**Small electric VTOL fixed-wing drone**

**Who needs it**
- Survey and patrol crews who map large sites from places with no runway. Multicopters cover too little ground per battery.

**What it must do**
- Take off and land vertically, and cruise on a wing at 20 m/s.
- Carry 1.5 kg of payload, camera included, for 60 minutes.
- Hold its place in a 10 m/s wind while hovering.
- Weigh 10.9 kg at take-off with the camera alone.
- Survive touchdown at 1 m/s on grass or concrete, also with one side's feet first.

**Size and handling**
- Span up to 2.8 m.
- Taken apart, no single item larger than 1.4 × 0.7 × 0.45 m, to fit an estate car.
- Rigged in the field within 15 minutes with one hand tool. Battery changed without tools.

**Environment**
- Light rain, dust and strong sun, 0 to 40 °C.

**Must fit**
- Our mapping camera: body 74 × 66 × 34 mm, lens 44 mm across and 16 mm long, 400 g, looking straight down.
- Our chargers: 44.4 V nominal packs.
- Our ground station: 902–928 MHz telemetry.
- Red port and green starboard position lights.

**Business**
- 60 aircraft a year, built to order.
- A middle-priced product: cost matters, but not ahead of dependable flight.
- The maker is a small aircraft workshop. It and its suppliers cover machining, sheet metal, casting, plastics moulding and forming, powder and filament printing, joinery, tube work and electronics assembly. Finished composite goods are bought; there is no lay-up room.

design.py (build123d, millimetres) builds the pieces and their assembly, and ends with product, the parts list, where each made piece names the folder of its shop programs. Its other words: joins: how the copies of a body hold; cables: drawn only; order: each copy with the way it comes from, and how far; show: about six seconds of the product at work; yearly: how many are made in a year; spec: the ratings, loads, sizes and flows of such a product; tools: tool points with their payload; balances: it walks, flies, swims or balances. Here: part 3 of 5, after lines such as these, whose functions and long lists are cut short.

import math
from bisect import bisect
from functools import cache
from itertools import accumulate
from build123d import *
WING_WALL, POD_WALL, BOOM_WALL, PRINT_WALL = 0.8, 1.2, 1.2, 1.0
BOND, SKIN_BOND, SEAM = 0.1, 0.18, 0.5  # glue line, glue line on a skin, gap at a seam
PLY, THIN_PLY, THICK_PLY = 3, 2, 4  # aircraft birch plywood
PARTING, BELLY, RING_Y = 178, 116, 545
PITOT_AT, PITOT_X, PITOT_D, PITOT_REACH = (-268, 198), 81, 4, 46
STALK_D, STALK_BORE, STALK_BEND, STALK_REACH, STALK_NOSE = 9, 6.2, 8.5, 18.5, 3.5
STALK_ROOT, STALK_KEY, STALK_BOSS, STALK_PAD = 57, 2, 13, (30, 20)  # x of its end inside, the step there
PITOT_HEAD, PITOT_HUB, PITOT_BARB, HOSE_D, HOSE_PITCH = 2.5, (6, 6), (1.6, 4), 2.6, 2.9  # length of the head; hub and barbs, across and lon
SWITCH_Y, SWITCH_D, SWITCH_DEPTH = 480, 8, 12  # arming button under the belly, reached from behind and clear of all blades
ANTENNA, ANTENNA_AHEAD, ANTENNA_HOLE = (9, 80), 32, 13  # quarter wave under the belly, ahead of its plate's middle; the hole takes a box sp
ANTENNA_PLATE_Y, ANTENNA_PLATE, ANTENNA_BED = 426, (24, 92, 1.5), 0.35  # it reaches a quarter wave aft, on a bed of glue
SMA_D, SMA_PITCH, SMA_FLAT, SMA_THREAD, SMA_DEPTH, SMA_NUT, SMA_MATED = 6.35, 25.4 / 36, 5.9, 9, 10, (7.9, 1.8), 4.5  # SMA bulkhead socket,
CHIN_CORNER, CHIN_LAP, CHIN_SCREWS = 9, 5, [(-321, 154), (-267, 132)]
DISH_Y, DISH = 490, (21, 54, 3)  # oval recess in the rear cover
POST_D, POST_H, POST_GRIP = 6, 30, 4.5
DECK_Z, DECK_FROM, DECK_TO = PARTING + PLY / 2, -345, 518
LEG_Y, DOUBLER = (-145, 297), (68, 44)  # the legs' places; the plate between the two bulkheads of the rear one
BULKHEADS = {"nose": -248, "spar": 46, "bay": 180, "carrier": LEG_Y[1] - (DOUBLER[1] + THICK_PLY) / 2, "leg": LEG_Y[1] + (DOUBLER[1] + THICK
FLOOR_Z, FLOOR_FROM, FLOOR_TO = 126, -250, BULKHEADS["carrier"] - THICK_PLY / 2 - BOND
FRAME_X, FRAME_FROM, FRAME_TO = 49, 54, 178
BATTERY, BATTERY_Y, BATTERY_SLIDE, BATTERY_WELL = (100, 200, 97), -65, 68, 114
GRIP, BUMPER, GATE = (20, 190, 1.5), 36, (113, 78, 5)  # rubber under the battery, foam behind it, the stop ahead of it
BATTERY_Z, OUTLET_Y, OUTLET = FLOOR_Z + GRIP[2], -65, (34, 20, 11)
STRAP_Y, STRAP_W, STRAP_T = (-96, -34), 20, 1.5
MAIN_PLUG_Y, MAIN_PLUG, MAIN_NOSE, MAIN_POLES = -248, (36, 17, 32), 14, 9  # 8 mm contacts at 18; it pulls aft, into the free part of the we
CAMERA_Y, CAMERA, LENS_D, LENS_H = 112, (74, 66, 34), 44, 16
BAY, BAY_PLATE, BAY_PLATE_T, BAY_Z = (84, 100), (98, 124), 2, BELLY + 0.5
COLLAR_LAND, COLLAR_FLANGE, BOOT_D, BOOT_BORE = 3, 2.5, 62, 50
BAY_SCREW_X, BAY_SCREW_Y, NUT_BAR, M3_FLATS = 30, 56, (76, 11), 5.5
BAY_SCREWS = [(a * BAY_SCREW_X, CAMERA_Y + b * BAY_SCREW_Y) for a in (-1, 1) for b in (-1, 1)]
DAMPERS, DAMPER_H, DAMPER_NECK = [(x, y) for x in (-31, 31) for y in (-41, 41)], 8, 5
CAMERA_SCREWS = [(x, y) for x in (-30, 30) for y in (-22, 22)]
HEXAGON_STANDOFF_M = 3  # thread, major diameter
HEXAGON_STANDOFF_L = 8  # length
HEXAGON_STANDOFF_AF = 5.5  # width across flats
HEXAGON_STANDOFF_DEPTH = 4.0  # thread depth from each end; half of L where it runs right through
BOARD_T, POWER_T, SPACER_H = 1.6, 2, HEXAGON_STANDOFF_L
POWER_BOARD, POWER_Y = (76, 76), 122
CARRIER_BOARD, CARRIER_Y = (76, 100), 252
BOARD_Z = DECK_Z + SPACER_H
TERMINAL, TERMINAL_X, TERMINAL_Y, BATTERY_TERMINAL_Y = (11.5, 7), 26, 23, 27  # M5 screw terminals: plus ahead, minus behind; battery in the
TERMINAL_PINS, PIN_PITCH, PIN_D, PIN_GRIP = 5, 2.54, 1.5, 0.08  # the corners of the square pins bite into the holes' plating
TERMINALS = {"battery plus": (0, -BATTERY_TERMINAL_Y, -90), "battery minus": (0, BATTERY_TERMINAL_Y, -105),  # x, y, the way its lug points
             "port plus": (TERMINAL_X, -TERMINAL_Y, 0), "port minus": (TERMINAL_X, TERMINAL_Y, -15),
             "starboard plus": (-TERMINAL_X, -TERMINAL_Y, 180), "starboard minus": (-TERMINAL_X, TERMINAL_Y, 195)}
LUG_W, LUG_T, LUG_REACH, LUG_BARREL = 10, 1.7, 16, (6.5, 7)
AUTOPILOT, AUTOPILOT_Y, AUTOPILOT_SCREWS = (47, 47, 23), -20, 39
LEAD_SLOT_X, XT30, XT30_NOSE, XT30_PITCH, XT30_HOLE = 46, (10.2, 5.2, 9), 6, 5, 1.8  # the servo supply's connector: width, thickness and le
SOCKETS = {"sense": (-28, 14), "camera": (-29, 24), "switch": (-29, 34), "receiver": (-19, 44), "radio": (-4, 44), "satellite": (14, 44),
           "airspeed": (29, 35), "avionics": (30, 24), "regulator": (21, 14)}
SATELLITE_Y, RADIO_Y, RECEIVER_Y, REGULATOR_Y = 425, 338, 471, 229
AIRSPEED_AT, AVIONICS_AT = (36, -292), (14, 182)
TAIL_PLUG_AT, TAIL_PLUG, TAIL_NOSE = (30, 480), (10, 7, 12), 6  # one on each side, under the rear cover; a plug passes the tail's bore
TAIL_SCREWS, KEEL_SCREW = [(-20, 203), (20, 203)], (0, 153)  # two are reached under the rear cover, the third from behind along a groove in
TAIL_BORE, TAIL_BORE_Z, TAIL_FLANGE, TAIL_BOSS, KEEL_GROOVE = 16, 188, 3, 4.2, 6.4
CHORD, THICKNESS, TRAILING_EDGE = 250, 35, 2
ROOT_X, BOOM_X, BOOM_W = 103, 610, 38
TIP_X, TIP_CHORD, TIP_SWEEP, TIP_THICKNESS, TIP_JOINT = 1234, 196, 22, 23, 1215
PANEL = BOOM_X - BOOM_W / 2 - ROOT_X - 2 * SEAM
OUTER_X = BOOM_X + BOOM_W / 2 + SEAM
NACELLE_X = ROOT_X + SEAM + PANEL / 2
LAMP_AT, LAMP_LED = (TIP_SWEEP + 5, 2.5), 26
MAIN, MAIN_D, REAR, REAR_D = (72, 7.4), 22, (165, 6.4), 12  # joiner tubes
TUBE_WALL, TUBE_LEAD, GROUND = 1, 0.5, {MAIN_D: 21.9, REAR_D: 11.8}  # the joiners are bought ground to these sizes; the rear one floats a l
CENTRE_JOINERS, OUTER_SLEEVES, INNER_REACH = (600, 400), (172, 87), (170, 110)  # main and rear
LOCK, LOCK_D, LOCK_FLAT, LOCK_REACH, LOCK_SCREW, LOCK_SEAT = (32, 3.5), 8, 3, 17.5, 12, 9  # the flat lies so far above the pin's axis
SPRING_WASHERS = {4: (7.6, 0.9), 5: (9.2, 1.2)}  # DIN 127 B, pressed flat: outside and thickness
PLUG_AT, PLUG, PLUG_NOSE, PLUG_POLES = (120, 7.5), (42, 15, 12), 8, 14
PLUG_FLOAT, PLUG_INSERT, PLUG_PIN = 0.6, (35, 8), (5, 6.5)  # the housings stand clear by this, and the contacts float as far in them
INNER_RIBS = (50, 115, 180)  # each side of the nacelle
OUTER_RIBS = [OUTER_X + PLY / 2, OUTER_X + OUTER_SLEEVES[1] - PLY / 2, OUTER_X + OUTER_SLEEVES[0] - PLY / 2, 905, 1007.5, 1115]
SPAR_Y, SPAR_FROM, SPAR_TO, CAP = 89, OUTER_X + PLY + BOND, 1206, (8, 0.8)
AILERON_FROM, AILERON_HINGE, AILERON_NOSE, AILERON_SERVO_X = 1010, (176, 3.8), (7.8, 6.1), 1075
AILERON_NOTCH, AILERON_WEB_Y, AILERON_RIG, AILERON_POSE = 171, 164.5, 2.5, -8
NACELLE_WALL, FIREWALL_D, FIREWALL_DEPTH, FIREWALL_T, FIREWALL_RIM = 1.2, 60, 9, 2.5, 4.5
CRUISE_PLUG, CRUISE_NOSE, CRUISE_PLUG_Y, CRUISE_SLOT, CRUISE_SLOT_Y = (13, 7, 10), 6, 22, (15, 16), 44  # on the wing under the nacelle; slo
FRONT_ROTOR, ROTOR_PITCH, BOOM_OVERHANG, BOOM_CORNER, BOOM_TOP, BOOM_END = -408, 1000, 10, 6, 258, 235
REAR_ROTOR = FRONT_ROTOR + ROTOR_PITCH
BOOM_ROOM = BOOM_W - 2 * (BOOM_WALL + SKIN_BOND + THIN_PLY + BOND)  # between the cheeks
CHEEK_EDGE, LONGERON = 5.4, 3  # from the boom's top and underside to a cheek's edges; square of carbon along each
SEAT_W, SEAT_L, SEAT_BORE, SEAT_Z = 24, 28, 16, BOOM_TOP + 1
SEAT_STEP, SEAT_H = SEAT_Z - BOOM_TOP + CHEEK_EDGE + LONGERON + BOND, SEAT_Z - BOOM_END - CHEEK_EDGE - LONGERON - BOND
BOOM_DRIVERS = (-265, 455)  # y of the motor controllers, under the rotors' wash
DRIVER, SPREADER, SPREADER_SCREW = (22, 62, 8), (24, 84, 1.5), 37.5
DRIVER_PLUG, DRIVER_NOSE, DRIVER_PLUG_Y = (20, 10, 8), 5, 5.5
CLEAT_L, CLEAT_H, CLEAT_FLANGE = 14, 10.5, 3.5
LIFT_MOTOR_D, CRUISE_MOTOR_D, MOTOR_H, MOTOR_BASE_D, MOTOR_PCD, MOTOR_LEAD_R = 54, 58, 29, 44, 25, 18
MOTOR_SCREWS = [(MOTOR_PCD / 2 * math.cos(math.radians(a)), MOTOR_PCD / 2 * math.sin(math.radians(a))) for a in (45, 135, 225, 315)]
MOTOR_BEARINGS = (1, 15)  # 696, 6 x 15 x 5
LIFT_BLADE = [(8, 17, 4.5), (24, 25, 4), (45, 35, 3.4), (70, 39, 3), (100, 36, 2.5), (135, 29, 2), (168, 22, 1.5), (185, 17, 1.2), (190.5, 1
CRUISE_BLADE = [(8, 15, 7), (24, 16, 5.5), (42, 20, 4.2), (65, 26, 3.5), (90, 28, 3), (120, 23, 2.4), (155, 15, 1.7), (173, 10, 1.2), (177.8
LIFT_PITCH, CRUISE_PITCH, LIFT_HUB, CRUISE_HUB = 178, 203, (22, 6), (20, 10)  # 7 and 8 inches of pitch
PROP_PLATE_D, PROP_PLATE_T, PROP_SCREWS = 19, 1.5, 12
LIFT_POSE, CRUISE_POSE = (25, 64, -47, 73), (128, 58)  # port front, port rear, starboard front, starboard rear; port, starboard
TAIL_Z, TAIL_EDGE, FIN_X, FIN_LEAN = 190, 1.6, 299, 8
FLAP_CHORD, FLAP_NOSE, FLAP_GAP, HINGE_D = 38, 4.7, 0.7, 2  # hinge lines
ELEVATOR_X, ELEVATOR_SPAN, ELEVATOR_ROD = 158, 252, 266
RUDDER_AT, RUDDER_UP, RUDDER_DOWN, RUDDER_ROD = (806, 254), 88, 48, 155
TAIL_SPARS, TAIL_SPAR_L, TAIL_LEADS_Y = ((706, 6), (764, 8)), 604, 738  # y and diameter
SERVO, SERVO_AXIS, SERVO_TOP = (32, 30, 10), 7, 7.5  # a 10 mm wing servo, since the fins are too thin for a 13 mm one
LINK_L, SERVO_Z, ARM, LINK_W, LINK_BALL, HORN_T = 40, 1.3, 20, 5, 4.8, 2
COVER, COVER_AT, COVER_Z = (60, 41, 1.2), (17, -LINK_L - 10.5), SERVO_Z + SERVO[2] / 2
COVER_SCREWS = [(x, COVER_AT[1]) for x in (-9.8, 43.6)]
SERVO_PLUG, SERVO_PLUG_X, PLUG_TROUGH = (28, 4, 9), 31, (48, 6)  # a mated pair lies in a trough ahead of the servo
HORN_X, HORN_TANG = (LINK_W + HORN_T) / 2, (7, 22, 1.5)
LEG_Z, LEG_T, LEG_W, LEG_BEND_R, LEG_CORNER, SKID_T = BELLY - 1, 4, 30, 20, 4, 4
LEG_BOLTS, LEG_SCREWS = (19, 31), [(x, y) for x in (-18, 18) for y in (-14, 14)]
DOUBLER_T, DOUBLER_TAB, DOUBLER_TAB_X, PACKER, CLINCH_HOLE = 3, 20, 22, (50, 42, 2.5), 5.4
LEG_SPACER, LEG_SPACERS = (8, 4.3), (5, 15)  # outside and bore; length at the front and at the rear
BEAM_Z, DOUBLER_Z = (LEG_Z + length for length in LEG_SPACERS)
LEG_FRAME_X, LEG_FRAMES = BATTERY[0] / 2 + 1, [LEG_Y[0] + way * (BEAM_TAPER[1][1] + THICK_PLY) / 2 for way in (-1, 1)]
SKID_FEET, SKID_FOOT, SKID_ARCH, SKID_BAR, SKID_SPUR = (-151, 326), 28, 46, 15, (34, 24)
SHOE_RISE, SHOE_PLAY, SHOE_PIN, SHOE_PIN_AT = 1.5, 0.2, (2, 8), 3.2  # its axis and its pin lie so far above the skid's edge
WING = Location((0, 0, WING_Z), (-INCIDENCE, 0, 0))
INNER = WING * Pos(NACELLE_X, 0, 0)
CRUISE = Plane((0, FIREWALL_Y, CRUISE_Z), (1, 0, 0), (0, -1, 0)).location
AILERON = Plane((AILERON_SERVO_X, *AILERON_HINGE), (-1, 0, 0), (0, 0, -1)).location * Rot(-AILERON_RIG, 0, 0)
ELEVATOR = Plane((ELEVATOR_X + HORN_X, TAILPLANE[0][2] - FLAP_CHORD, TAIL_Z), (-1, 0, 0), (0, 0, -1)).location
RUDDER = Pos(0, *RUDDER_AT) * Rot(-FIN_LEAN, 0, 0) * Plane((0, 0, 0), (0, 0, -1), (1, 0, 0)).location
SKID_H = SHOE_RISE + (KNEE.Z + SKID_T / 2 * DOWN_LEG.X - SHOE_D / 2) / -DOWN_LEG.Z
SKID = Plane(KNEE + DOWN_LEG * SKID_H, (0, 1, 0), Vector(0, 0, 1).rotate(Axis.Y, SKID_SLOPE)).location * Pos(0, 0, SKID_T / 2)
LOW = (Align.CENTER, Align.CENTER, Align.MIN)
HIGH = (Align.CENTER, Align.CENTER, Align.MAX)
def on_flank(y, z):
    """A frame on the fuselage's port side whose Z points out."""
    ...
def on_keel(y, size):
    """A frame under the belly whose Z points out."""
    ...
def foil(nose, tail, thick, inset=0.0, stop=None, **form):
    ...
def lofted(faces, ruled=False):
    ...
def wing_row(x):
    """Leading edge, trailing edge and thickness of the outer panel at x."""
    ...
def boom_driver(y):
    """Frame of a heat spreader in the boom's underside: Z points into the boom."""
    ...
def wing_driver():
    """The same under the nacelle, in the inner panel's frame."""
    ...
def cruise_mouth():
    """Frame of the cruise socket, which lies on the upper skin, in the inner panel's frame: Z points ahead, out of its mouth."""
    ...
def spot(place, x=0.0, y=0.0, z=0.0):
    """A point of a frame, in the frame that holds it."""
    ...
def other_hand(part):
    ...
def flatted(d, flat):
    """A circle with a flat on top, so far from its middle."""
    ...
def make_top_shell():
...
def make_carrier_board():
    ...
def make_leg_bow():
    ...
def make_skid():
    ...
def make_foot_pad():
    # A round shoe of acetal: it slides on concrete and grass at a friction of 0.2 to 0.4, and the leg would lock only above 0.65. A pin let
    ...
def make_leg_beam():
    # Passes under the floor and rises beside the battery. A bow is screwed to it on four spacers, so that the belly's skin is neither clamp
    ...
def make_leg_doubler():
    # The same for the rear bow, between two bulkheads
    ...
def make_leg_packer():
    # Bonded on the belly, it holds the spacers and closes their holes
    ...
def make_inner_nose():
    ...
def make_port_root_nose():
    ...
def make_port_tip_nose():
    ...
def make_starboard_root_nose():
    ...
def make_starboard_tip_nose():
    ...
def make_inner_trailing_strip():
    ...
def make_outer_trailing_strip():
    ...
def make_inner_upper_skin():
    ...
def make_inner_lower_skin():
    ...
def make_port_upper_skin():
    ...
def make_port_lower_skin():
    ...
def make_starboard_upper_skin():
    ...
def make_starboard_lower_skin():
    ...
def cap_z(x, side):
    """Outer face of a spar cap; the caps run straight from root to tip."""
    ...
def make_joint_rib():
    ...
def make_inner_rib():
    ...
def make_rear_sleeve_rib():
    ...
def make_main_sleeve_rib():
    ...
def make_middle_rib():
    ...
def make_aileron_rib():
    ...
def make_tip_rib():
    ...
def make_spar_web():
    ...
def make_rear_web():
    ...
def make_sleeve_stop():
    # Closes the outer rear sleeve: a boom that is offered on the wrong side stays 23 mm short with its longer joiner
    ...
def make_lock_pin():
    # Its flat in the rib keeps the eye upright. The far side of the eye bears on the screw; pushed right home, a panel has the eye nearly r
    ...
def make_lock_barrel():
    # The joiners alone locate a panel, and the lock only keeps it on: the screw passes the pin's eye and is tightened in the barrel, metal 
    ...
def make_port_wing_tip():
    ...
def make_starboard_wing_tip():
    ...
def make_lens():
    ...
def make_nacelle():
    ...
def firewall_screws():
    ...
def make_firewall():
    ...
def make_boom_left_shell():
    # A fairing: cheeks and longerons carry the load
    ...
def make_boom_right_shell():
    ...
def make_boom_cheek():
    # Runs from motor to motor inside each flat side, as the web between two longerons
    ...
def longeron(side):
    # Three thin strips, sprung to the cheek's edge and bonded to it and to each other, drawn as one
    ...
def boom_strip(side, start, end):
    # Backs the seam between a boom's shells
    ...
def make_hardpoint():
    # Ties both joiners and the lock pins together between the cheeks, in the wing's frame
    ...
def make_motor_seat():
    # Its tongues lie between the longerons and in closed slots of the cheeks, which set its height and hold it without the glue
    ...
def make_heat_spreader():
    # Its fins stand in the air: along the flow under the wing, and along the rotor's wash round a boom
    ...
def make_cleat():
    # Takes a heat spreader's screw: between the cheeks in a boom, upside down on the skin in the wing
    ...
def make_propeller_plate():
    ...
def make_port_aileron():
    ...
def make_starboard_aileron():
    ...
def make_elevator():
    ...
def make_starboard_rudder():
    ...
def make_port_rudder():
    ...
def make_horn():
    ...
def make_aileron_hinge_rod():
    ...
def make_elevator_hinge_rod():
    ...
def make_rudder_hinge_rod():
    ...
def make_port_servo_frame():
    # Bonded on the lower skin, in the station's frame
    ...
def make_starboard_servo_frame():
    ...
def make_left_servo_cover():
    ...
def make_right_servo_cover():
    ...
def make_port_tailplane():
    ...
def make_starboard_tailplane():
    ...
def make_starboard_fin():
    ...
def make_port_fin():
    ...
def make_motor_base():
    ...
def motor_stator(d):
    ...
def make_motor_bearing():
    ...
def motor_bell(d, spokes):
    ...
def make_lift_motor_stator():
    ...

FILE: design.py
def make_cruise_motor_stator():
    return motor_stator(CRUISE_MOTOR_D)


def make_lift_motor_bell():
    with BuildPart() as bell:  # propeller seat: 4 pilot, two M3 at 12
        add(motor_bell(LIFT_MOTOR_D, 6))
        with Locations((0, 0, MOTOR_H)):
            Cylinder(1.98, LIFT_HUB[1] + 1, align=LOW)
            with GridLocations(PROP_SCREWS, 0, 2, 1):
                Hole(1.5, 5.5)
    return bell.part


def make_cruise_motor_bell():
    with BuildPart() as bell:  # M6 propeller shaft
        add(motor_bell(CRUISE_MOTOR_D, 12))
        with Locations((0, 0, MOTOR_H)):
            Cylinder(3, CRUISE_HUB[1] + 10, align=LOW)
    return bell.part


def propeller(rows, pitch, hub, bore, steepest, screws=0):
    """Two blades along x; it pulls toward +z when it turns anticlockwise."""
    sections = []
    for r, chord, thick in rows:
        angle = math.radians(min(math.degrees(math.atan(pitch / (2 * math.pi * r))), steepest * min(r / 40, 1)))
        section = foil(-0.45 * chord, 0.55 * chord, thick, camber=0.3 * min(r / 60, 1), edge=0.5)
        sections.append(Plane((r, 0, hub[1] / 2), (0, -math.cos(angle), -math.sin(angle)), (-1, 0, 0)) * section)
    with BuildPart() as prop:
        Cylinder(hub[0] / 2, hub[1], align=LOW)
        with PolarLocations(0, 2):
            add(lofted(sections))
        Cylinder(bore / 2, hub[1], align=LOW, mode=Mode.SUBTRACT)
        if screws:
            with GridLocations(screws, 0, 2, 1):
                Cylinder(1.6, hub[1], align=LOW, mode=Mode.SUBTRACT)
    return prop.part


@cache
def make_lift_propeller_ccw():
    return propeller(LIFT_BLADE, LIFT_PITCH, LIFT_HUB, 4, 20, PROP_SCREWS)


def make_lift_propeller_cw():
    return other_hand(make_lift_propeller_ccw())


@cache
def make_cruise_propeller_ccw():
    return propeller(CRUISE_BLADE, CRUISE_PITCH, CRUISE_HUB, 6.1, 34)


def make_cruise_propeller_cw():
    return other_hand(make_cruise_propeller_ccw())


def case(width, length, high, radius=2):
    with BuildPart() as box:
        Box(width, length, high, align=LOW)
        fillet(box.edges().filter_by(Axis.Z), radius)
        chamfer(box.faces().sort_by(Axis.Z)[-1].edges(), min(radius / 3, 1))
    return box.part


def make_motor_controller():
    with BuildPart() as driver:
        add(case(*DRIVER, 4))
        with BuildSketch(Plane.XY.offset(DRIVER[2])):
            with GridLocations(0, 2 * DRIVER_PLUG_Y, 1, 2):
                RectangleRounded(DRIVER_PLUG[0] - 3, DRIVER_PLUG[1] - 3, 2)  # sockets for supply and motor
        extrude(amount=-DRIVER_NOSE, mode=Mode.SUBTRACT)
    return driver.part

def make_servo_case():
    length, width, thick = SERVO
    with BuildPart() as servo:
        with Locations((SERVO_TOP + length / 2, SERVO_AXIS - width / 2, 0)):
            Box(length, width, thick)
        fillet(servo.edges().filter_by(Axis.X), 1)
        with Locations(Plane.YZ.offset(SERVO_TOP)):
            Cylinder(2.55, 4, align=LOW, mode=Mode.SUBTRACT)
    return servo.part


def make_servo_arm():
    with BuildPart() as arm:
        with BuildSketch(Plane.YZ.offset(LINK_W / 2)):
            Circle(4)
            with Locations((0, ARM / 2)):
                SlotCenterToCenter(ARM, 5.5, rotation=90)
            with Locations((0, ARM)):
                Circle(1, mode=Mode.SUBTRACT)  # M2
        extrude(amount=HORN_T)
        with Locations(Plane.YZ.offset(LINK_W / 2)):
            Cylinder(4, SERVO_TOP - LINK_W / 2 - 0.2, align=LOW)
            Cylinder(2.5, SERVO_TOP - LINK_W / 2 + 3.8, align=LOW)  # 25-tooth output shaft
    return arm.part


def make_ball_link():
    with BuildPart() as link:
        with Locations(Plane.YZ):
            Cylinder(3.3, 2.8)
        with Locations(Plane.XZ.offset(2.5)):
            Cylinder(1.9, 10.5, align=LOW)
        with Locations(Plane.YZ):
            Sphere(LINK_BALL / 2 + 0.05, mode=Mode.SUBTRACT)
        with Locations(Plane.XZ.offset(5)):
            Cylinder(1, 8, align=LOW, mode=Mode.SUBTRACT)  # M2
    return link.part


def make_link_ball():
    with BuildPart() as ball:
        with Locations(Plane.YZ):
            Sphere(LINK_BALL / 2)
            Cylinder(1.7, LINK_W)
            Cylinder(1.03, LINK_W, mode=Mode.SUBTRACT)
    return ball.part


def socket(size, deep):
    """The fixed half of a connector; its mouth faces +z."""
    with BuildPart() as half:
        with BuildSketch():
            RectangleRounded(*size[:2], 3)
        extrude(amount=-size[2])
        with BuildSketch():
            RectangleRounded(size[0] - 3, size[1] - 3, 1.9)
        extrude(amount=-deep, mode=Mode.SUBTRACT)
    return half.part


def plug(size, reach, play=0.05):
    with BuildPart() as half:
        with BuildSketch():
            RectangleRounded(*size[:2], 3)
        extrude(amount=-size[2])
        with BuildSketch():
            RectangleRounded(size[0] - 3 - 2 * play, size[1] - 3 - 2 * play, 2 - play - BOND)
        extrude(amount=reach)
        chamfer(half.faces().sort_by(Axis.Z)[-1].edges(), 0.6)
    return half.part


def make_wing_socket():
    # Its two power contacts are sleeves in an insert; the signal contacts between them are left out
    with BuildPart() as half:
        add(socket(PLUG, PLUG_NOSE))
        Box(*PLUG_INSERT, PLUG_NOSE, align=HIGH)
        with GridLocations(2 * PLUG_POLES, 0, 2, 1):
            Hole(PLUG_PIN[0] / 2, PLUG_NOSE)
    return half.part


def make_wing_plug():
    with BuildPart() as half:
        add(plug(PLUG, PLUG_NOSE, PLUG_FLOAT))
        Box(*(side + 2 * PLUG_FLOAT for side in PLUG_INSERT), PLUG_NOSE, align=LOW, mode=Mode.SUBTRACT)
        with GridLocations(2 * PLUG_POLES, 0, 2, 1):
            Cylinder((PLUG_PIN[0] - BOND) / 2, PLUG_PIN[1], align=LOW)
        chamfer(half.edges().filter_by(GeomType.CIRCLE).filter_by_position(Axis.Z, PLUG_PIN[1], PLUG_PIN[1]), 1)
    return half.part


def xt30_outline(inset=0.0):
    """XT30: one end is round and one square, which keys it."""
    with BuildSketch() as outline:
        Rectangle(XT30[0] - 2 * inset, XT30[1] - 2 * inset)
        fillet(outline.vertices().group_by(Axis.X)[0], XT30[1] / 2 - inset - BOND)
    return outline.sketch


def make_regulator_socket():
    with BuildPart() as half:
        extrude(xt30_outline(), amount=XT30[2], dir=(0, 0, 1))
        extrude(Plane.XY.offset(XT30[2]) * xt30_outline(0.6), amount=XT30_NOSE, dir=(0, 0, -1), mode=Mode.SUBTRACT)
        with GridLocations(XT30_PITCH, 0, 2, 1):
            Cylinder(XT30_HOLE / 2 - BOND, BOARD_T + 1, align=HIGH)
    return half.part


def make_regulator_plug():
    with BuildPart() as half:
        extrude(xt30_outline(0.65), amount=XT30_NOSE, dir=(0, 0, -1))
        chamfer(half.faces().sort_by(Axis.Z)[0].edges(), 0.4)
        extrude(xt30_outline(), amount=XT30[2], dir=(0, 0, 1))
    return half.part


def make_servo_connector():
    with BuildPart() as pair:
        Box(*SERVO_PLUG)
    return pair.part


def make_power_terminal():
    with BuildPart() as terminal:
        Box(TERMINAL[0], TERMINAL[0], TERMINAL[1], align=LOW)
        with BuildSketch():
            with GridLocations(PIN_PITCH, PIN_PITCH, TERMINAL_PINS, TERMINAL_PINS):
                RegularPolygon((PIN_D + PIN_GRIP) / 2, 4, rotation=45)
        extrude(amount=-POWER_T - 1.5)
        with Locations((0, 0, TERMINAL[1])):
            Hole(2.5, TERMINAL[1] - 1)  # M5
    return terminal.part


def make_ring_lug():
    d, length = LUG_BARREL
    with BuildPart() as lug:
        with BuildSketch():
            Circle(LUG_W / 2)
            Rectangle(LUG_REACH - length + 1, d - 2, align=(Align.MIN, Align.CENTER))
            Circle(2.65, mode=Mode.SUBTRACT)
        extrude(amount=LUG_T)
        with Locations(Plane.YZ.offset(LUG_REACH) * Pos(0, d / 2)):
            Cylinder(d / 2, length, align=HIGH)
    return lug.part


def spring_washer(d):
    outside, thick = SPRING_WASHERS[d]
    with BuildPart() as washer:
        add(tube(outside, d + 0.1, thick))
        with Locations(Location((outside / 2, 0, thick / 2), (30, 0, 0))):
            Box(outside / 2, 0.3, 4 * thick, mode=Mode.SUBTRACT)
    return washer.part


def tube(outside, inside, length):
    with BuildPart() as piece:
        Cylinder(outside / 2, length, align=LOW)
        Cylinder(inside / 2, length, align=LOW, mode=Mode.SUBTRACT)
    return piece.part


def joiner(d, length):
    with BuildPart() as piece:
        add(tube(GROUND[d], d - 2 * TUBE_WALL, length))
        chamfer(piece.edges().filter_by(GeomType.CIRCLE).sort_by(SortBy.RADIUS)[2:], TUBE_LEAD)
    return piece.part


def sleeve(d, length):
    with BuildPart() as piece:
        add(tube(d + 2 * TUBE_WALL, d, length))
        chamfer(piece.edges().filter_by(GeomType.CIRCLE).sort_by(SortBy.RADIUS)[:2], TUBE_LEAD)
    return piece.part


def tail_spar(d):
    return tube(d, d - 2 * TUBE_WALL, TAIL_SPAR_L)


def make_spar_cap():
    with BuildPart() as cap:
        Box(SPAR_TO - SPAR_FROM - 1, *CAP)
    return cap.part


def make_battery():
    with BuildPart() as pack:
        add(case(*BATTERY, 6))
        with Locations((0, OUTLET_Y, BATTERY[2])):
            add(case(*OUTLET))  # where the leads leave
        with BuildSketch(Plane.XZ * Pos(0, BATTERY[2])):
            RectangleRounded(84, 32, 12)
            RectangleRounded(80, 28, 10, mode=Mode.SUBTRACT)
        extrude(amount=STRAP_W / 2, both=True)  # webbing handle
    return pack.part


def make_strap():
    # Laid round the floor before that is bonded in, it stays in the aircraft; its ends are closed on top of the battery
    top, low = BATTERY_Z + BATTERY[2], FLOOR_Z - PLY
    with BuildPart() as strap:
        with BuildSketch(Plane.XZ):
            with Locations((0, (top + low) / 2)):
                RectangleRounded(BATTERY[0] + 2 * STRAP_T, top - low + 2 * STRAP_T, STRAP_T + 0.1)
                Rectangle(BATTERY[0], top - low, mode=Mode.SUBTRACT)
        extrude(amount=STRAP_W / 2, both=True)
    return strap.part


def pad(width, length, high):
    with BuildPart() as block:
        Box(width, length, high, align=LOW)
    return block.part


def make_antenna():
    d, length = ANTENNA
    with BuildPart() as whip:
        Cone(d / 2, d / 3, length, align=LOW)
        fillet(whip.edges().sort_by(Axis.Z)[-1], d / 4)
        Cylinder(SMA_D / 2, SMA_MATED, align=LOW, mode=Mode.SUBTRACT)  # SMA plug
    return whip.part


def make_antenna_socket():
    with BuildPart() as jack:
        extrude(flatted(SMA_D, SMA_FLAT - SMA_D / 2), amount=SMA_THREAD, dir=(0, 0, 1))
        with BuildSketch():
            RegularPolygon(SMA_NUT[0] / 2, 6, major_radius=False)
        extrude(amount=-2)
        Cylinder(1.8, SMA_DEPTH, align=HIGH)  # crimped on the cable
    return jack.part


def make_autopilot():
    with BuildPart() as unit:
        add(case(*AUTOPILOT, 4))
        with GridLocations(AUTOPILOT_SCREWS, AUTOPILOT_SCREWS, 2, 2):
            Cylinder(1.25, 6, align=LOW, mode=Mode.SUBTRACT)  # M2.5
    return unit.part


def make_camera():
    with BuildPart() as camera:
        add(case(*CAMERA, 4))
        Cylinder(LENS_D / 2, LENS_H, align=HIGH)
        with Locations((0, 0, -LENS_H)):
            Cone(LENS_D / 2 - 3, LENS_D / 4, 3, align=LOW, mode=Mode.SUBTRACT)
        with Locations(*CAMERA_SCREWS):
            Cylinder(1.5, 6, align=LOW, mode=Mode.SUBTRACT)  # M3
    return camera.part


def make_damper():
    with BuildPart() as damper:
        Cylinder(4.5, DAMPER_H, align=LOW)
        chamfer(damper.edges().filter_by(GeomType.CIRCLE), 0.8)
        with Locations((0, 0, DAMPER_H / 2)):
            Cylinder(DAMPER_NECK / 2, DAMPER_H + 2 * BAY_PLATE_T)
        for place in (Pos(0, 0, DAMPER_H + BAY_PLATE_T), Location((0, 0, -BAY_PLATE_T), (180, 0, 0))):
            with Locations(place):
                Cone(DAMPER_NECK / 2 + 0.8, 2, 1.8, align=LOW)
    return damper.part


def make_pitot_tube():
    length = PITOT_REACH - STALK_REACH
    with BuildPart() as pitot:
        Cylinder(PITOT_D / 2, length, align=LOW)
        chamfer(pitot.edges().sort_by(Axis.Z)[-1], 0.6)
        Cone(STALK_BORE / 2 + PRINT_WALL, PITOT_HUB[0] / 2, PITOT_HEAD, align=LOW)
        Cylinder(PITOT_HUB[0] / 2, PITOT_HUB[1], align=HIGH)
        with Locations(*[(0, way * HOSE_PITCH / 2, -PITOT_HUB[1]) for way in (1, -1)]):
            Cylinder(PITOT_BARB[0] / 2, PITOT_BARB[1], align=HIGH)  # for total and static pressure
        with Locations((0, 0, length)):
            Hole(1, length / 4)
        with Locations(Plane.YZ * Pos(0, length / 2)):
            Cylinder(0.3, PITOT_D, mode=Mode.SUBTRACT)  # static ports
    return pitot.part


def make_arming_switch():
    with BuildPart() as switch:
        Cylinder(SWITCH_D / 2, SWITCH_DEPTH, align=HIGH)
        Cylinder(SWITCH_D / 2 + 2, 0.8, align=LOW)
        Cylinder(SWITCH_D / 2 - 1, 1.4, align=LOW)
    return switch.part


def make_led():
    with BuildPart() as led:
        Cylinder(2.5, 8.6, align=LOW)
        fillet(led.edges().sort_by(Axis.Z)[-1], 2.35)
        Cylinder(2.9, 1, align=LOW)
        Box(3, 0.5, 4, align=HIGH)
    return led.part


def screw(d, length, head, high, crown, point=0.0):
    """crown: how far the head's top edge is rounded; point: the tapered length of a tapping screw."""
    with BuildPart() as bolt:
        Cylinder(head / 2, high, align=LOW)
        fillet(bolt.edges().sort_by(Axis.Z)[-1], crown)
        Cylinder(d / 2, length - point, align=HIGH)
        if point:
            with Locations((0, 0, -length)):
                Cone(d / 10, d / 2, point, align=LOW)
        with BuildSketch(Plane.XY.offset(high)):
            RegularPolygon(d / 3, 6, major_radius=False)
        extrude(amount=-high * 0.6, mode=Mode.SUBTRACT)
    return bolt.part


def cap_screw(d, length):
    return screw(d, length, {2: 3.8, 2.5: 4.5, 3: 5.5}[d], d, d / 10)


def button_screw(d, length):
    return screw(d, length, 1.9 * d, 0.55 * d, 0.47 * d)


def tapping_screw(d, length):
    return screw(d, length, 1.9 * d, 0.83 * d, 0.35 * d, 0.8 * d)


def nut(d, flats, high, collar=0.0):
    with BuildPart() as hexagon:
        with BuildSketch():
            RegularPolygon(flats / 2, 6, major_radius=False)
        extrude(amount=high)
        if collar:
            Cylinder(flats * 0.46, high + collar, align=LOW)
        Cylinder(d / 2, high + collar, align=LOW, mode=Mode.SUBTRACT)
    return hexagon.part


def make_hexagon_standoff_standoff():
    up = (Align.CENTER, Align.CENTER, Align.MIN)
    with BuildPart() as standoff:
        Cylinder(0.59 * HEXAGON_STANDOFF_AF, HEXAGON_STANDOFF_L, align=up)
        chamfer(standoff.edges().filter_by(GeomType.CIRCLE), 0.08 * HEXAGON_STANDOFF_AF)  # turned ends, which cut the hexagon's corners
        with BuildSketch():
            RegularPolygon(HEXAGON_STANDOFF_AF / 2, 6, major_radius=False, rotation=30)
        extrude(amount=HEXAGON_STANDOFF_L, mode=Mode.INTERSECT)
        with Locations((0, 0, 0), (0, 0, HEXAGON_STANDOFF_L - HEXAGON_STANDOFF_DEPTH)):
            Cylinder(HEXAGON_STANDOFF_M / 2, HEXAGON_STANDOFF_DEPTH, align=up, mode=Mode.SUBTRACT)  # threads, at their major diameter
    return standoff.part


def make_clinch_nut():
    with BuildPart() as clinch:
        Cylinder(3.95, 2, align=LOW)
        Cylinder(2.7, 0.9, align=HIGH)
        Cylinder(2, 6, mode=Mode.SUBTRACT)
    return clinch.part


def make_shoe_pin():
    d, length = SHOE_PIN
    with BuildPart() as pin:
        Cylinder(d / 2, length)
        chamfer(pin.edges().filter_by(GeomType.CIRCLE), 0.2)
        Cylinder(0.3 * d, length, mode=Mode.SUBTRACT)
        with Locations((d / 2, 0)):
            Box(d, 0.2, length, mode=Mode.SUBTRACT)
    return pin.part


def make_insert():
    with BuildPart() as insert:
        Cylinder(2, 6, align=HIGH)
        Cylinder(1.5, 6, align=HIGH, mode=Mode.SUBTRACT)
    return insert.part


def make_pushrod():
    with BuildPart() as rod:
        Cylinder(1, LINK_L - 12, align=HIGH)
    return rod.part


# ---------------------------------------------------------------- places

def across(place, flip="x"):
    """The same place on the other side, for a piece that is symmetric in its own flip axis or is the other hand."""
    plane = Plane(place)
    origin, x_dir, z_dir = (Vector(-v.X, v.Y, v.Z) for v in (plane.origin, plane.x_dir, plane.z_dir))
    return Plane(origin, -x_dir if flip == "x" else x_dir, -z_dir if flip == "z" else z_dir).location


def sides(*places, flip="x"):
    """Port first, then starboard."""
    return [*places, *(across(place, flip) for place in places)]


def on_wing(x, at=(0, 0), way=1):
    """A frame in the wing's section whose Z points along the span."""
    return WING * Plane((x, *at), (0, way, 0), (way, 0, 0)).location


def stations(place, flip="x"):
    """place(angle) in all six servo stations: port aileron and elevator, starboard rudder, then their twins."""
    return [*(frame * place(0) for frame in STATIONS), *(across(frame * place(angle), flip) for frame, angle in zip(STATIONS, (AILERON_POSE, 0, 0)))]


def arm_place(angle):
    return Location((0, -LINK_L, SERVO_Z), (angle, 0, 0))


def rod_place(angle):
    return Location(spot(Rot(angle, 0, 0), z=ARM), (-math.degrees(math.atan2(SERVO_Z, LINK_L)), 0, 0))


def cap_place(side):
    a, b = (cap_z(x, side) - side * CAP[1] / 2 for x in (SPAR_FROM, SPAR_TO))
    return WING * Location(((SPAR_FROM + SPAR_TO) / 2, SPAR_Y, (a + b) / 2), (0, math.degrees(math.atan2(a - b, SPAR_TO - SPAR_FROM)), 0))


def trailing_place():
    ends = [Vector(x, wing_row(x)[1]) for x in (OUTER_X, AILERON_FROM - FLAP_GAP)]
    return WING * Plane((ends[0] + ends[1]) / 2, ends[1] - ends[0], (0, 0, 1)).location * Pos(0, 4 * BOND)


UPSIDE_DOWN, ALONG_X, UPRIGHT = Rot(180, 0, 0), Plane.YZ.location, Plane.XZ.location
STATIONS = [WING * AILERON, ELEVATOR, Pos(-FIN_X, 0, 0) * RUDDER]
ROD_L = math.hypot(LINK_L, SERVO_Z)
BOOMS = sides(Pos(BOOM_X, 0, 0))
LIFT = sides(Location((BOOM_X, FRONT_ROTOR, SEAT_Z), (0, 0, 180)), Pos(BOOM_X, REAR_ROTOR, SEAT_Z))
ROTORS = [Location(p.position, (0, 0, angle)) for p, angle in zip(LIFT, LIFT_POSE)]
TRACTORS = sides(Pos(NACELLE_X, 0, 0) * CRUISE)
SPINNERS = [p * Rot(0, 0, angle) for p, angle in zip(TRACTORS, CRUISE_POSE)]
DRIVERS = sides(INNER * wing_driver(), *[BOOMS[0] * boom_driver(y) for y in BOOM_DRIVERS])
CLEATS = [p * Rot(0, 0, turn) * Pos(0, SPREADER_SCREW) * (Location() if k % 3 else Location((0, 0, CLEAT_H), (0, 180, 0))) for k, p in enumerate(DRIVERS) for turn in (0, 180)]
PANEL_ENDS = [(ROOT_X + SEAM, -1), (ROOT_X + SEAM + PANEL, 1), (OUTER_X, -1)]
SOCKET_FACES = [(ROOT_X, 1), (BOOM_X - BOOM_W / 2, -1), (BOOM_X + BOOM_W / 2, 1)]
BOARD_POSTS = board_screws(POWER_BOARD, POWER_Y) + board_screws(CARRIER_BOARD, CARRIER_Y)
TRAY_Z = BAY_Z + BAY_PLATE_T + DAMPER_H
SKID_BOLTS = sides(*[SKID * Pos(y, SKID_H - down) for y in LEG_Y for down in LEG_BOLTS])
LEG_POSTS = [(x, leg + y) for leg in LEG_Y for x, y in LEG_SCREWS]
LOCKS = sides(*[WING * Pos(x + way * LOCK_SCREW, *LOCK) for x, way in PANEL_ENDS])
LUGS = [Location((x, POWER_Y + y, BOARD_Z + POWER_T + TERMINAL[1]), (0, 0, angle)) for x, y, angle in TERMINALS.values()]
SUPPLY_ENDS = (1, 1, -1) * 2  # of each controller; the motor's plug is at its other end
MAIN_MOUTH = Plane((0, MAIN_PLUG_Y, DECK_Z + MAIN_PLUG[1] / 2), (1, 0, 0), (0, 1, 0)).location
TAIL_MOUTHS = sides(Plane((*TAIL_PLUG_AT, DECK_Z + TAIL_PLUG[1] / 2), (1, 0, 0), (0, 1, 0)).location)
SERVO_PLUG_AT = (SERVO_PLUG_X, -LINK_L + SERVO_AXIS - SERVO[1] - SERVO_PLUG[1] / 2 - BOND, SERVO_Z)
BOOM_STRIPS = {"Boom top strip": (1, FRONT_ROTOR + 24, REAR_ROTOR - 24), "Boom front strip": (-1, BOOM_DRIVERS[0] + 50, LOCK[0] - 9),
               "Boom rear strip": (-1, LOCK[0] + 7, BOOM_DRIVERS[1] - 50)}  # side, from y, to y
LONGERONS = sides(*[Pos(BOOM_X + way * (BOOM_ROOM - LONGERON) / 2, 0) * ALONG_X for way in (-1, 1)], flip="z")
CHIN_SEATS = sides(*[on_flank(y, z) * Pos(0, 0, -2 * BOND) for y, z in CHIN_SCREWS])
PITOT = Pos(PITOT_X, *PITOT_AT) * UPRIGHT
STALK = Pos(STALK_ROOT, *PITOT_AT) * ALONG_X
FEET = sides(*[SKID * Pos(y, SHOE_RISE) for y in SKID_FEET], flip="z")
CRUISE_MOUTHS = sides(INNER * cruise_mouth())
REGULATOR_MOUTH = Pos(SOCKETS["regulator"][0], CARRIER_Y + SOCKETS["regulator"][1], BOARD_Z + BOARD_T + XT30[2])
KEEL = Pos(KEEL_SCREW[0], RING_Y, KEEL_SCREW[1]) * UPRIGHT * UPSIDE_DOWN
SWITCH_AT, ANTENNA_AT = on_keel(SWITCH_Y, SWITCH_D), on_keel(ANTENNA_PLATE_Y, ANTENNA_PLATE[1]) * Pos(0, ANTENNA_AHEAD, -POD_WALL - ANTENNA_BED)
SMA = ANTENNA_AT * Pos(0, 0, -ANTENNA_PLATE[2])


def copies(piece, places):
    return [place * piece for place in places]


if __name__ == "__main__":
    assembly = Compound(children=[
        Location() * make_belly_shell(),  # Belly shell-1
        Location() * make_top_shell(),  # Top shell-1
        Location() * make_canopy(),  # Canopy-1
        Location() * make_hatch(),  # Hatch-1
        Location() * make_rear_cover(),  # Rear cover-1
        Location() * make_canopy_front_bow(),  # Canopy front bow-1
        Location() * make_canopy_middle_bow(),  # Canopy middle bow-1
        Location() * make_canopy_rear_bow(),  # Canopy rear bow-1
        Location() * make_hatch_front_bow(),  # Hatch front bow-1
        Location() * make_hatch_rear_bow(),  # Hatch rear bow-1
        Location() * make_front_coaming(),  # Front coaming-1
        Location() * make_middle_coaming(),  # Middle coaming-1
        Location() * make_rear_coaming(),  # Rear coaming-1
        Location() * make_lid_seal(),  # Lid seal-1
        Pos(0, DISH_Y, DECK_Z) * tube(POST_D, 3, POST_H),  # Cover post-1
        Pos(0, DISH_Y, DECK_Z + POST_H + POST_GRIP) * button_screw(3, 10),  # Rear cover screw-1
        Location() * make_chin_cover(),  # Chin cover-1
        Location() * make_chin_frame(),  # Chin frame-1
        *copies(tapping_screw(2.2, 6.5), CHIN_SEATS),  # Chin screw
        *copies(make_seam_strip(), sides(Pos(0, 0, PARTING), flip="z")),  # Seam strip
        Pos(0, 0, PARTING) * make_deck(),  # Deck-1
        Pos(0, 0, FLOOR_Z - PLY / 2) * make_floor(),  # Floor-1
        Pos(0, BULKHEADS["nose"]) * UPRIGHT * make_nose_bulkhead(),  # Nose bulkhead-1
        Pos(0, BULKHEADS["spar"]) * UPRIGHT * make_spar_bulkhead(),  # Spar bulkhead-1
        Pos(0, BULKHEADS["bay"]) * UPRIGHT * make_bay_bulkhead(),  # Bay bulkhead-1
        Pos(0, BULKHEADS["carrier"]) * UPRIGHT * make_carrier_bulkhead(),  # Carrier bulkhead-1
        Pos(0, BULKHEADS["leg"]) * UPRIGHT * make_leg_bulkhead(),  # Leg bulkhead-1
        Pos(0, BULKHEADS["rear"]) * UPRIGHT * make_rear_bulkhead(),  # Rear bulkhead-1
        *copies(make_wing_frame(), sides(Pos(FRAME_X, 0) * ALONG_X, flip="z")),  # Wing frame
        WING * make_port_root_fairing(),  # Port root fairing-1
        WING * make_starboard_root_fairing(),  # Starboard root fairing-1
        on_wing(-CENTRE_JOINERS[0] / 2, MAIN) * joiner(MAIN_D, CENTRE_JOINERS[0]),  # Centre main joiner-1
        on_wing(-CENTRE_JOINERS[1] / 2, REAR) * joiner(REAR_D, CENTRE_JOINERS[1]),  # Centre rear joiner-1
        Location() * make_tail_ring(),  # Tail ring-1
        Location() * make_pitot_collar(),  # Pitot collar-1
        PITOT * Pos(0, 0, STALK_REACH) * make_pitot_tube(),  # Pitot tube-1
        SWITCH_AT * make_arming_switch(),  # Arming switch-1
        ANTENNA_AT * Pos(0, 0, -ANTENNA_PLATE[2] / 2) * make_antenna_plate(),  # Antenna plate-1
        SMA * make_antenna_socket(),  # Antenna socket-1
        ANTENNA_AT * nut(SMA_D, *SMA_NUT),  # Antenna nut-1
        SMA * Pos(0, 0, SMA_THREAD - SMA_MATED) * make_antenna(),  # Antenna-1

        Pos(0, LEG_Y[0]) * make_leg_beam(),  # Leg beam-1
        Pos(0, LEG_Y[1], DOUBLER_Z + DOUBLER_T / 2) * make_leg_doubler(),  # Leg doubler-1
        *copies(make_leg_frame(), sides(*[Pos(0, y) * UPRIGHT for y in LEG_FRAMES], flip="z")),  # Leg frame
        *copies(make_clinch_nut(), [Pos(x, y, (BEAM_Z if k < 4 else DOUBLER_Z) + DOUBLER_T) for k, (x, y) in enumerate(LEG_POSTS)]),  # Clinch nut
        *copies(make_leg_packer(), [Pos(0, y, BEAM_Z - BOND - PACKER[2] / 2) for y in LEG_Y]),  # Leg packer
        *copies(tube(*LEG_SPACER, LEG_SPACERS[0]), [Pos(x, y, LEG_Z) for x, y in LEG_POSTS[:4]]),  # Leg spacer
        *copies(tube(*LEG_SPACER, LEG_SPACERS[1]), [Pos(x, y, LEG_Z) for x, y in LEG_POSTS[4:]]),  # Rear leg spacer
        *copies(make_leg_bow(), [Pos(0, y) for y in LEG_Y]),  # Leg bow
        *copies(button_screw(4, 14), [Pos(x, y, LEG_Z - LEG_T) * UPSIDE_DOWN for x, y in LEG_POSTS[:4]]),  # Leg screw
        *copies(button_screw(4, 25), [Pos(x, y, LEG_Z - LEG_T) * UPSIDE_DOWN for x, y in LEG_POSTS[4:]]),  # Rear leg screw
        *copies(make_skid(), sides(SKID, flip="z")),  # Skid
        *copies(button_screw(4, 14), [p * Pos(0, 0, SKID_T / 2) for p in SKID_BOLTS]),  # Skid bolt
        *copies(nut(4, 7, 3.2, 1.8), [p * Pos(0, 0, -SKID_T / 2 - LEG_T) * UPSIDE_DOWN for p in SKID_BOLTS]),  # Skid nut
        *copies(make_foot_pad(), FEET),  # Foot pad
        *copies(make_shoe_pin(), [p * Pos(0, SHOE_PIN_AT - SHOE_RISE) for p in FEET]),  # Shoe pin

        Pos(0, BATTERY_Y, BATTERY_Z) * make_battery(),  # Battery-1
        *copies(pad(*GRIP), sides(Pos((BATTERY[0] - GRIP[0]) / 2 - 2, BATTERY_Y, FLOOR_Z))),  # Battery pad
        Pos(0, BULKHEADS["spar"] - PLY / 2, (FLOOR_Z + DECK_Z) / 2) * UPRIGHT * pad(BUMPER, BUMPER, BULKHEADS["spar"] - PLY / 2 - BATTERY_Y - BATTERY[1] / 2),  # Battery bumper-1
        Pos(0, BATTERY_Y - (BATTERY[1] + GATE[2]) / 2, FLOOR_Z) * UPRIGHT * make_battery_gate(),  # Battery gate-1
        *copies(make_strap(), [Pos(0, y) for y in STRAP_Y]),  # Strap
        MAIN_MOUTH * socket(MAIN_PLUG, MAIN_NOSE),  # Main socket-1
        MAIN_MOUTH * UPSIDE_DOWN * plug(MAIN_PLUG, MAIN_NOSE),  # Main plug-1
        Pos(0, POWER_Y, BOARD_Z) * make_power_board(),  # Power board-1
        *copies(make_power_terminal(), [Pos(x, POWER_Y + y, BOARD_Z + POWER_T) for x, y, _ in TERMINALS.values()]),  # Power terminal
        *copies(make_ring_lug(), LUGS),  # Ring lug
        *copies(spring_washer(5), [p * Pos(0, 0, LUG_T) for p in LUGS]),  # Lug washer
        *copies(button_screw(5, 8), [p * Pos(0, 0, LUG_T + SPRING_WASHERS[5][1]) for p in LUGS]),  # Lug screw
        Pos(0, CARRIER_Y, BOARD_Z) * make_carrier_board(),  # Carrier board-1
        REGULATOR_MOUTH * Pos(0, 0, -XT30[2]) * make_regulator_socket(),  # Regulator socket-1
        REGULATOR_MOUTH * make_regulator_plug(),  # Regulator plug-1
        *copies(make_hexagon_standoff_standoff(), [Pos(x, y, DECK_Z) for x, y in BOARD_POSTS]),  # Board spacer
        *copies(button_screw(3, 6), [Pos(x, y, DECK_Z - PLY) * UPSIDE_DOWN for x, y in (*BOARD_POSTS, (0, DISH_Y))]),  # Spacer screw
        *copies(button_screw(3, 5), [Pos(x, y, BOARD_Z + (POWER_T if k < 4 else BOARD_T)) for k, (x, y) in enumerate(BOARD_POSTS)]),  # Board screw
        Pos(0, CARRIER_Y + AUTOPILOT_Y, BOARD_Z + BOARD_T) * make_autopilot(),  # Autopilot-1
        *copies(cap_screw(2.5, 6), [Pos(0, CARRIER_Y + AUTOPILOT_Y, BOARD_Z) * p * UPSIDE_DOWN for p in GridLocations(AUTOPILOT_SCREWS, AUTOPILOT_SCREWS, 2, 2)]),  # Autopilot screw
        Pos(0, SATELLITE_Y, DECK_Z) * case(60, 60, 17, 16),  # Satellite receiver-1
        Pos(0, RADIO_Y, DECK_Z) * case(63, 39, 14.5),  # Telemetry radio-1
        Pos(0, RECEIVER_Y, DECK_Z) * case(18, 30, 8),  # Control receiver-1
        Pos(*AIRSPEED_AT, DECK_Z) * case(27.5, 19.6, 15.1),  # Airspeed sensor-1
        Pos(0, REGULATOR_Y, FLOOR_Z) * case(33, 55, 13),  # Servo regulator-1
        Pos(*AVIONICS_AT, DECK_Z) * case(26, 20, 10),  # Avionics regulator-1
        *copies(socket(TAIL_PLUG, TAIL_NOSE), TAIL_MOUTHS),  # Tail socket
        *copies(plug(TAIL_PLUG, TAIL_NOSE), [p * UPSIDE_DOWN for p in TAIL_MOUTHS]),  # Tail plug
        Location() * make_bay_collar(),  # Bay collar-1
        Pos(0, CAMERA_Y, BAY_Z + BAY_PLATE_T / 2) * make_bay_plate(),  # Bay plate-1
        Pos(0, CAMERA_Y, BAY_Z + BAY_PLATE_T) * tube(BOOT_D, BOOT_BORE, DAMPER_H),  # Lens boot-1
        *copies(make_damper(), [Pos(x, CAMERA_Y + y, BAY_Z + BAY_PLATE_T) for x, y in DAMPERS]),  # Damper

        Pos(0, CAMERA_Y, TRAY_Z + BAY_PLATE_T / 2) * make_camera_tray(),  # Camera tray-1
        Pos(0, CAMERA_Y, TRAY_Z + BAY_PLATE_T) * make_camera(),  # Camera-1
        *copies(button_screw(3, 6), [Pos(x, CAMERA_Y + y, TRAY_Z) * UPSIDE_DOWN for x, y in CAMERA_SCREWS]),  # Camera screw
        *copies(make_nut_bar(), [Pos(0, CAMERA_Y + way * BAY_SCREW_Y, FLOOR_Z + PLY / 2) for way in (-1, 1)]),  # Nut bar
        *copies(nut(3, M3_FLATS, 2.4), [Pos(x, y, FLOOR_Z) for x, y in BAY_SCREWS]),  # Bay nut
        *copies(button_screw(3, 12), [Pos(x, y, BAY_Z) * UPSIDE_DOWN for x, y in BAY_SCREWS]),  # Bay screw

        *copies(make_inner_upper_skin(), sides(INNER)),  # Inner upper skin
        *copies(make_inner_lower_skin(), sides(INNER)),  # Inner lower skin
        *copies(make_inner_nose(), [WING * Pos(way * NACELLE_X + x, 0) for way in (1, -1) for x in (-PANEL / 2, BOND / 2)]),  # Inner nose
        *copies(make_inner_trailing_strip(), sides(INNER * Pos(0, CHORD))),  # Inner trailing strip
        *copies(make_joint_rib(), sides(*[on_wing(x - way * PLY / 2) for x, way in PANEL_ENDS], flip="z")),  # Joint rib
        *copies(make_inner_rib(), sides(*[on_wing(NACELLE_X + way * x) for x in INNER_RIBS for way in (-1, 1)], flip="z")),  # Inner rib
        *copies(sleeve(MAIN_D, PANEL), sides(on_wing(ROOT_X + SEAM, MAIN))),  # Inner main sleeve
        *copies(sleeve(REAR_D, PANEL), sides(on_wing(ROOT_X + SEAM, REAR))),  # Inner rear sleeve
        *copies(make_lock_pin(), sides(*[on_wing(x, LOCK, way) for x, way in PANEL_ENDS])),  # Lock pin
        *copies(make_lock_barrel(), [p * Rot(0, 0, 90) for p in LOCKS]),  # Lock barrel
        *copies(spring_washer(4), [p * Pos(0, 0, -LOCK_SEAT) * UPSIDE_DOWN for p in LOCKS]),  # Lock washer
        *copies(button_screw(4, 20), [p * Pos(0, 0, -LOCK_SEAT - SPRING_WASHERS[4][1]) * UPSIDE_DOWN for p in LOCKS]),  # Lock screw
        *copies(make_wing_plug(), sides(*[on_wing(x, PLUG_AT, way) for x, way in PANEL_ENDS])),  # Wing plug
        *copies(make_wing_socket(), sides(*[on_wing(x, PLUG_AT, way) for x, way in SOCKET_FACES])),  # Wing socket
        *copies(socket(CRUISE_PLUG, CRUISE_NOSE), CRUISE_MOUTHS),  # Cruise socket
        *copies(plug(CRUISE_PLUG, CRUISE_NOSE), [p * UPSIDE_DOWN for p in CRUISE_MOUTHS]),  # Cruise plug
        *copies(make_nacelle(), sides(Pos(NACELLE_X, 0))),  # Nacelle
        *copies(make_firewall(), TRACTORS),  # Firewall
        *copies(button_screw(3, 6), [p * s for p in TRACTORS for s in firewall_screws()]),  # Firewall screw

        WING * make_port_upper_skin(),  # Port upper skin-1
        WING * make_port_lower_skin(),  # Port lower skin-1
        WING * make_starboard_upper_skin(),  # Starboard upper skin-1
        WING * make_starboard_lower_skin(),  # Starboard lower skin-1
        WING * make_port_root_nose(),  # Port root nose-1
        WING * make_port_tip_nose(),  # Port tip nose-1
        WING * make_starboard_root_nose(),  # Starboard root nose-1
        WING * make_starboard_tip_nose(),  # Starboard tip nose-1
        *copies(make_outer_trailing_strip(), sides(trailing_place())),  # Outer trailing strip
        *copies(make_rear_sleeve_rib(), sides(on_wing(OUTER_RIBS[1]), flip="z")),  # Rear sleeve rib
        *copies(make_main_sleeve_rib(), sides(on_wing(OUTER_RIBS[2]), flip="z")),  # Main sleeve rib
        *copies(make_middle_rib(), sides(on_wing(OUTER_RIBS[3]), flip="z")),  # Middle rib
        *copies(make_aileron_rib(), sides(on_wing(OUTER_RIBS[4]), flip="z")),  # Aileron rib
        *copies(make_tip_rib(), sides(on_wing(OUTER_RIBS[5]), flip="z")),  # Tip rib
        *copies(make_spar_web(), sides(WING * Pos(0, SPAR_Y) * UPRIGHT, flip="z")),  # Spar web
        *copies(make_spar_cap(), sides(cap_place(-1), cap_place(1))),  # Spar cap
        *copies(make_rear_web(), sides(WING * Pos(0, AILERON_WEB_Y) * UPRIGHT, flip="z")),  # Rear web
        *copies(sleeve(MAIN_D, OUTER_SLEEVES[0]), sides(on_wing(OUTER_X, MAIN))),  # Outer main sleeve
        *copies(sleeve(REAR_D, OUTER_SLEEVES[1]), sides(on_wing(OUTER_X, REAR))),  # Outer rear sleeve
        *copies(make_sleeve_stop(), sides(on_wing(OUTER_X + OUTER_SLEEVES[1] + PLY / 2, REAR))),  # Sleeve stop
        WING * make_port_wing_tip(),  # Port wing tip-1
        WING * make_starboard_wing_tip(),  # Starboard wing tip-1
        WING * Pos(TIP_X, *LAMP_AT) * make_lens(),  # Red lens-1
        across(WING * Pos(TIP_X, *LAMP_AT), "z") * make_lens(),  # Green lens-1
        *copies(make_led(), sides(on_wing(TIP_X - 4, (LAMP_AT[0] + LAMP_LED, LAMP_AT[1])))),  # Tip lamp
        STATIONS[0] * make_port_servo_frame(),  # Port servo frame-1
        across(STATIONS[0]) * make_starboard_servo_frame(),  # Starboard servo frame-1

        *copies(make_boom_left_shell(), BOOMS),  # Boom left shell
        *copies(make_boom_right_shell(), BOOMS),  # Boom right shell
        *copies(make_boom_cheek(), sides(*[Pos(BOOM_X + way * (BOOM_ROOM / 2 + BOND + THIN_PLY / 2), 0) * ALONG_X for way in (-1, 1)], flip="z")),  # Boom cheek
        *copies(longeron(1), LONGERONS),  # Upper longeron
        *copies(longeron(-1), LONGERONS),  # Lower longeron
        *copies(boom_strip(*BOOM_STRIPS["Boom top strip"]), [p * ALONG_X for p in BOOMS]),  # Boom top strip
        *copies(boom_strip(*BOOM_STRIPS["Boom front strip"]), [p * ALONG_X for p in BOOMS]),  # Boom front strip
        *copies(boom_strip(*BOOM_STRIPS["Boom rear strip"]), [p * ALONG_X for p in BOOMS]),  # Boom rear strip
        *copies(make_hardpoint(), [p * WING for p in BOOMS]),  # Hardpoint
        *copies(joiner(MAIN_D, BOOM_W + 2 * INNER_REACH[0]), sides(on_wing(BOOM_X - BOOM_W / 2 - INNER_REACH[0], MAIN))),  # Boom main joiner
        *copies(joiner(REAR_D, BOOM_W + INNER_REACH[1] + OUTER_SLEEVES[1]), sides(on_wing(BOOM_X - BOOM_W / 2 - INNER_REACH[1], REAR))),  # Boom rear joiner
        *copies(make_motor_seat(), LIFT),  # Motor seat
        *copies(make_cleat(), CLEATS),  # Cleat
        *copies(make_heat_spreader(), DRIVERS),  # Heat spreader
        *copies(make_motor_controller(), DRIVERS),  # Motor controller
        *copies(plug(DRIVER_PLUG, DRIVER_NOSE), [p * Pos(0, end * DRIVER_PLUG_Y, DRIVER[2]) * UPSIDE_DOWN for p, end in zip(DRIVERS, SUPPLY_ENDS)]),  # Supply plug
        *copies(plug(DRIVER_PLUG, DRIVER_NOSE), [p * Pos(0, -end * DRIVER_PLUG_Y, DRIVER[2]) * UPSIDE_DOWN for p, end in zip(DRIVERS, SUPPLY_ENDS)]),  # Motor plug
        *copies(tapping_screw(2.9, 9.5), [p * Pos(0, way * SPREADER_SCREW, -SPREADER[2]) * UPSIDE_DOWN for p in DRIVERS for way in (1, -1)]),  # Spreader screw

        *copies(make_motor_base(), LIFT),  # Lift motor base
        *copies(make_lift_motor_stator(), LIFT),  # Lift motor stator
        *copies(make_motor_bearing(), [p * Pos(0, 0, z) for p in LIFT for z in MOTOR_BEARINGS]),  # Lift motor bearing
        *copies(make_lift_motor_bell(), ROTORS),  # Lift motor bell
        *copies(cap_screw(3, 20), [p * Pos(x, y, -SEAT_H) * UPSIDE_DOWN for p in LIFT for x, y in MOTOR_SCREWS]),  # Lift motor screw
        *copies(make_lift_propeller_cw(), [ROTORS[k] * Pos(0, 0, MOTOR_H) for k in (0, 3)]),  # Lift propeller CW
        *copies(make_lift_propeller_ccw(), [ROTORS[k] * Pos(0, 0, MOTOR_H) for k in (1, 2)]),  # Lift propeller CCW
        *copies(make_propeller_plate(), [p * Pos(0, 0, MOTOR_H + LIFT_HUB[1] + PROP_PLATE_T / 2) for p in ROTORS]),  # Propeller plate
        *copies(button_screw(3, 12), [p * Pos(way * PROP_SCREWS / 2, 0, MOTOR_H + LIFT_HUB[1] + PROP_PLATE_T) for p in ROTORS for way in (1, -1)]),  # Propeller screw
        *copies(make_motor_base(), TRACTORS),  # Cruise motor base
        *copies(make_cruise_motor_stator(), TRACTORS),  # Cruise motor stator
        *copies(make_motor_bearing(), [p * Pos(0, 0, z) for p in TRACTORS for z in MOTOR_BEARINGS]),  # Cruise motor bearing
        *copies(make_cruise_motor_bell(), SPINNERS),  # Cruise motor bell
        *copies(cap_screw(3, 6), [p * Pos(x, y, -FIREWALL_T) * UPSIDE_DOWN for p in TRACTORS for x, y in MOTOR_SCREWS]),  # Cruise motor screw
        SPINNERS[0] * Pos(0, 0, MOTOR_H) * make_cruise_propeller_cw(),  # Cruise propeller CW-1
        SPINNERS[1] * Pos(0, 0, MOTOR_H) * make_cruise_propeller_ccw(),  # Cruise propeller CCW-1
        *copies(tube(12, 6.4, 1.6), [p * Pos(0, 0, MOTOR_H + CRUISE_HUB[1]) for p in SPINNERS]),  # Propeller washer
        *copies(nut(6, 10, 5.2, 1.8), [p * Pos(0, 0, MOTOR_H + CRUISE_HUB[1] + 1.6) for p in SPINNERS]),  # Propeller nut

        Location() * make_tail_cone(),  # Tail cone-1
        *copies(make_insert(), [Pos(x, RING_Y, z) * UPRIGHT for x, z in TAIL_SCREWS] + [KEEL]),  # Tail insert
        *copies(cap_screw(3, 8), [Pos(x, RING_Y - TAIL_FLANGE, z) * UPRIGHT for x, z in TAIL_SCREWS] + [KEEL * Pos(0, 0, SEAM + TAIL_FLANGE)]),  # Tail screw
        Pos(-TAIL_SPAR_L / 2, TAIL_SPARS[0][0], TAIL_Z) * ALONG_X * tail_spar(TAIL_SPARS[0][1]),  # Tail front spar-1
        Pos(-TAIL_SPAR_L / 2, TAIL_SPARS[1][0], TAIL_Z) * ALONG_X * tail_spar(TAIL_SPARS[1][1]),  # Tail rear spar-1
        Location() * make_port_tailplane(),  # Port tailplane-1
        Location() * make_starboard_tailplane(),  # Starboard tailplane-1
        Pos(FIN_X, 0) * make_port_fin(),  # Port fin-1
        Pos(-FIN_X, 0) * make_starboard_fin(),  # Starboard fin-1

        STATIONS[0] * make_port_aileron(),  # Port aileron-1
        across(STATIONS[0] * Rot(AILERON_POSE, 0, 0)) * make_starboard_aileron(),  # Starboard aileron-1
        *copies(make_elevator(), sides(ELEVATOR * Pos(HORN_X, 0))),  # Elevator
        STATIONS[2] * make_starboard_rudder(),  # Starboard rudder-1
        across(STATIONS[2]) * make_port_rudder(),  # Port rudder-1
        *copies(make_aileron_hinge_rod(), sides(on_wing(AILERON_FROM - 6, AILERON_HINGE))),  # Aileron hinge rod
        *copies(make_elevator_hinge_rod(), sides(Pos(ELEVATOR_X - ELEVATOR_SPAN / 2 - 6, ELEVATOR.position.Y, TAIL_Z) * ALONG_X)),  # Elevator hinge rod
        *copies(make_rudder_hinge_rod(), sides(STATIONS[2] * Location((RUDDER_DOWN + 8.5, 0, 0), (0, -90, 0)))),  # Rudder hinge rod
        *copies(make_horn(), stations(lambda a: Rot(a, 0, 0) * Pos(HORN_X, 0) * ALONG_X, "z")),  # Horn
        *copies(make_servo_case(), stations(lambda a: arm_place(0), "z")),  # Servo case
        *copies(make_servo_connector(), stations(lambda a: Pos(*SERVO_PLUG_AT))),  # Servo connector
        *copies(make_servo_arm(), stations(arm_place, "y")),  # Servo arm
        *copies(make_pushrod(), stations(lambda a: rod_place(a) * Pos(0, -6) * Rot(-90, 0, 0))),  # Pushrod
        *copies(make_ball_link(), stations(rod_place) + stations(lambda a: rod_place(a) * Location((0, -ROD_L, 0), (0, 0, 180)))),  # Ball link
        *copies(make_link_ball(), [p for hinge in (lambda a: Rot(a, 0, 0), arm_place) for p in stations(lambda a: hinge(a) * Pos(0, 0, ARM))]),  # Link ball
        *copies(cap_screw(2, 8), [p for hinge in (lambda a: Rot(a, 0, 0), arm_place) for p in stations(lambda a: hinge(a) * Location((-LINK_W / 2, 0, ARM), (0, -90, 0)))]),  # Link screw
        *copies(make_left_servo_cover(), STATIONS),  # Left servo cover
        *copies(make_right_servo_cover(), map(across, STATIONS)),  # Right servo cover
        *copies(tapping_screw(2.2, 6.5), [p for x, y in COVER_SCREWS for p in stations(lambda a: Pos(x, y, COVER_Z + COVER[2]))]),  # Cover screw
    ])


# ---------------------------------------------------------------- cables

def lead(d, colour, *corners):
    """A cable through corners that are rounded to three diameters and a little more."""
    points = [Vector(*c) for c in corners]
    ways = [(b - a).normalized() for a, b in zip(points, points[1:])]
    through = [(points[0], ways[0])]
    for corner, before, after in zip(points[1:], ways, ways[1:]):
        reach = max(3.15 * d * math.tan(math.radians(before.get_angle(after)) / 2), 1.5)
        through += [(corner - before * reach, before), (corner + after * reach, after)]
    through.append((points[-1], ways[-1]))
    return {"d": d, "finish": f"{colour} rubber", "through": [["frame", [round(v, 2) for v in p], [round(v, 4) for v in w]] for p, w in through]}
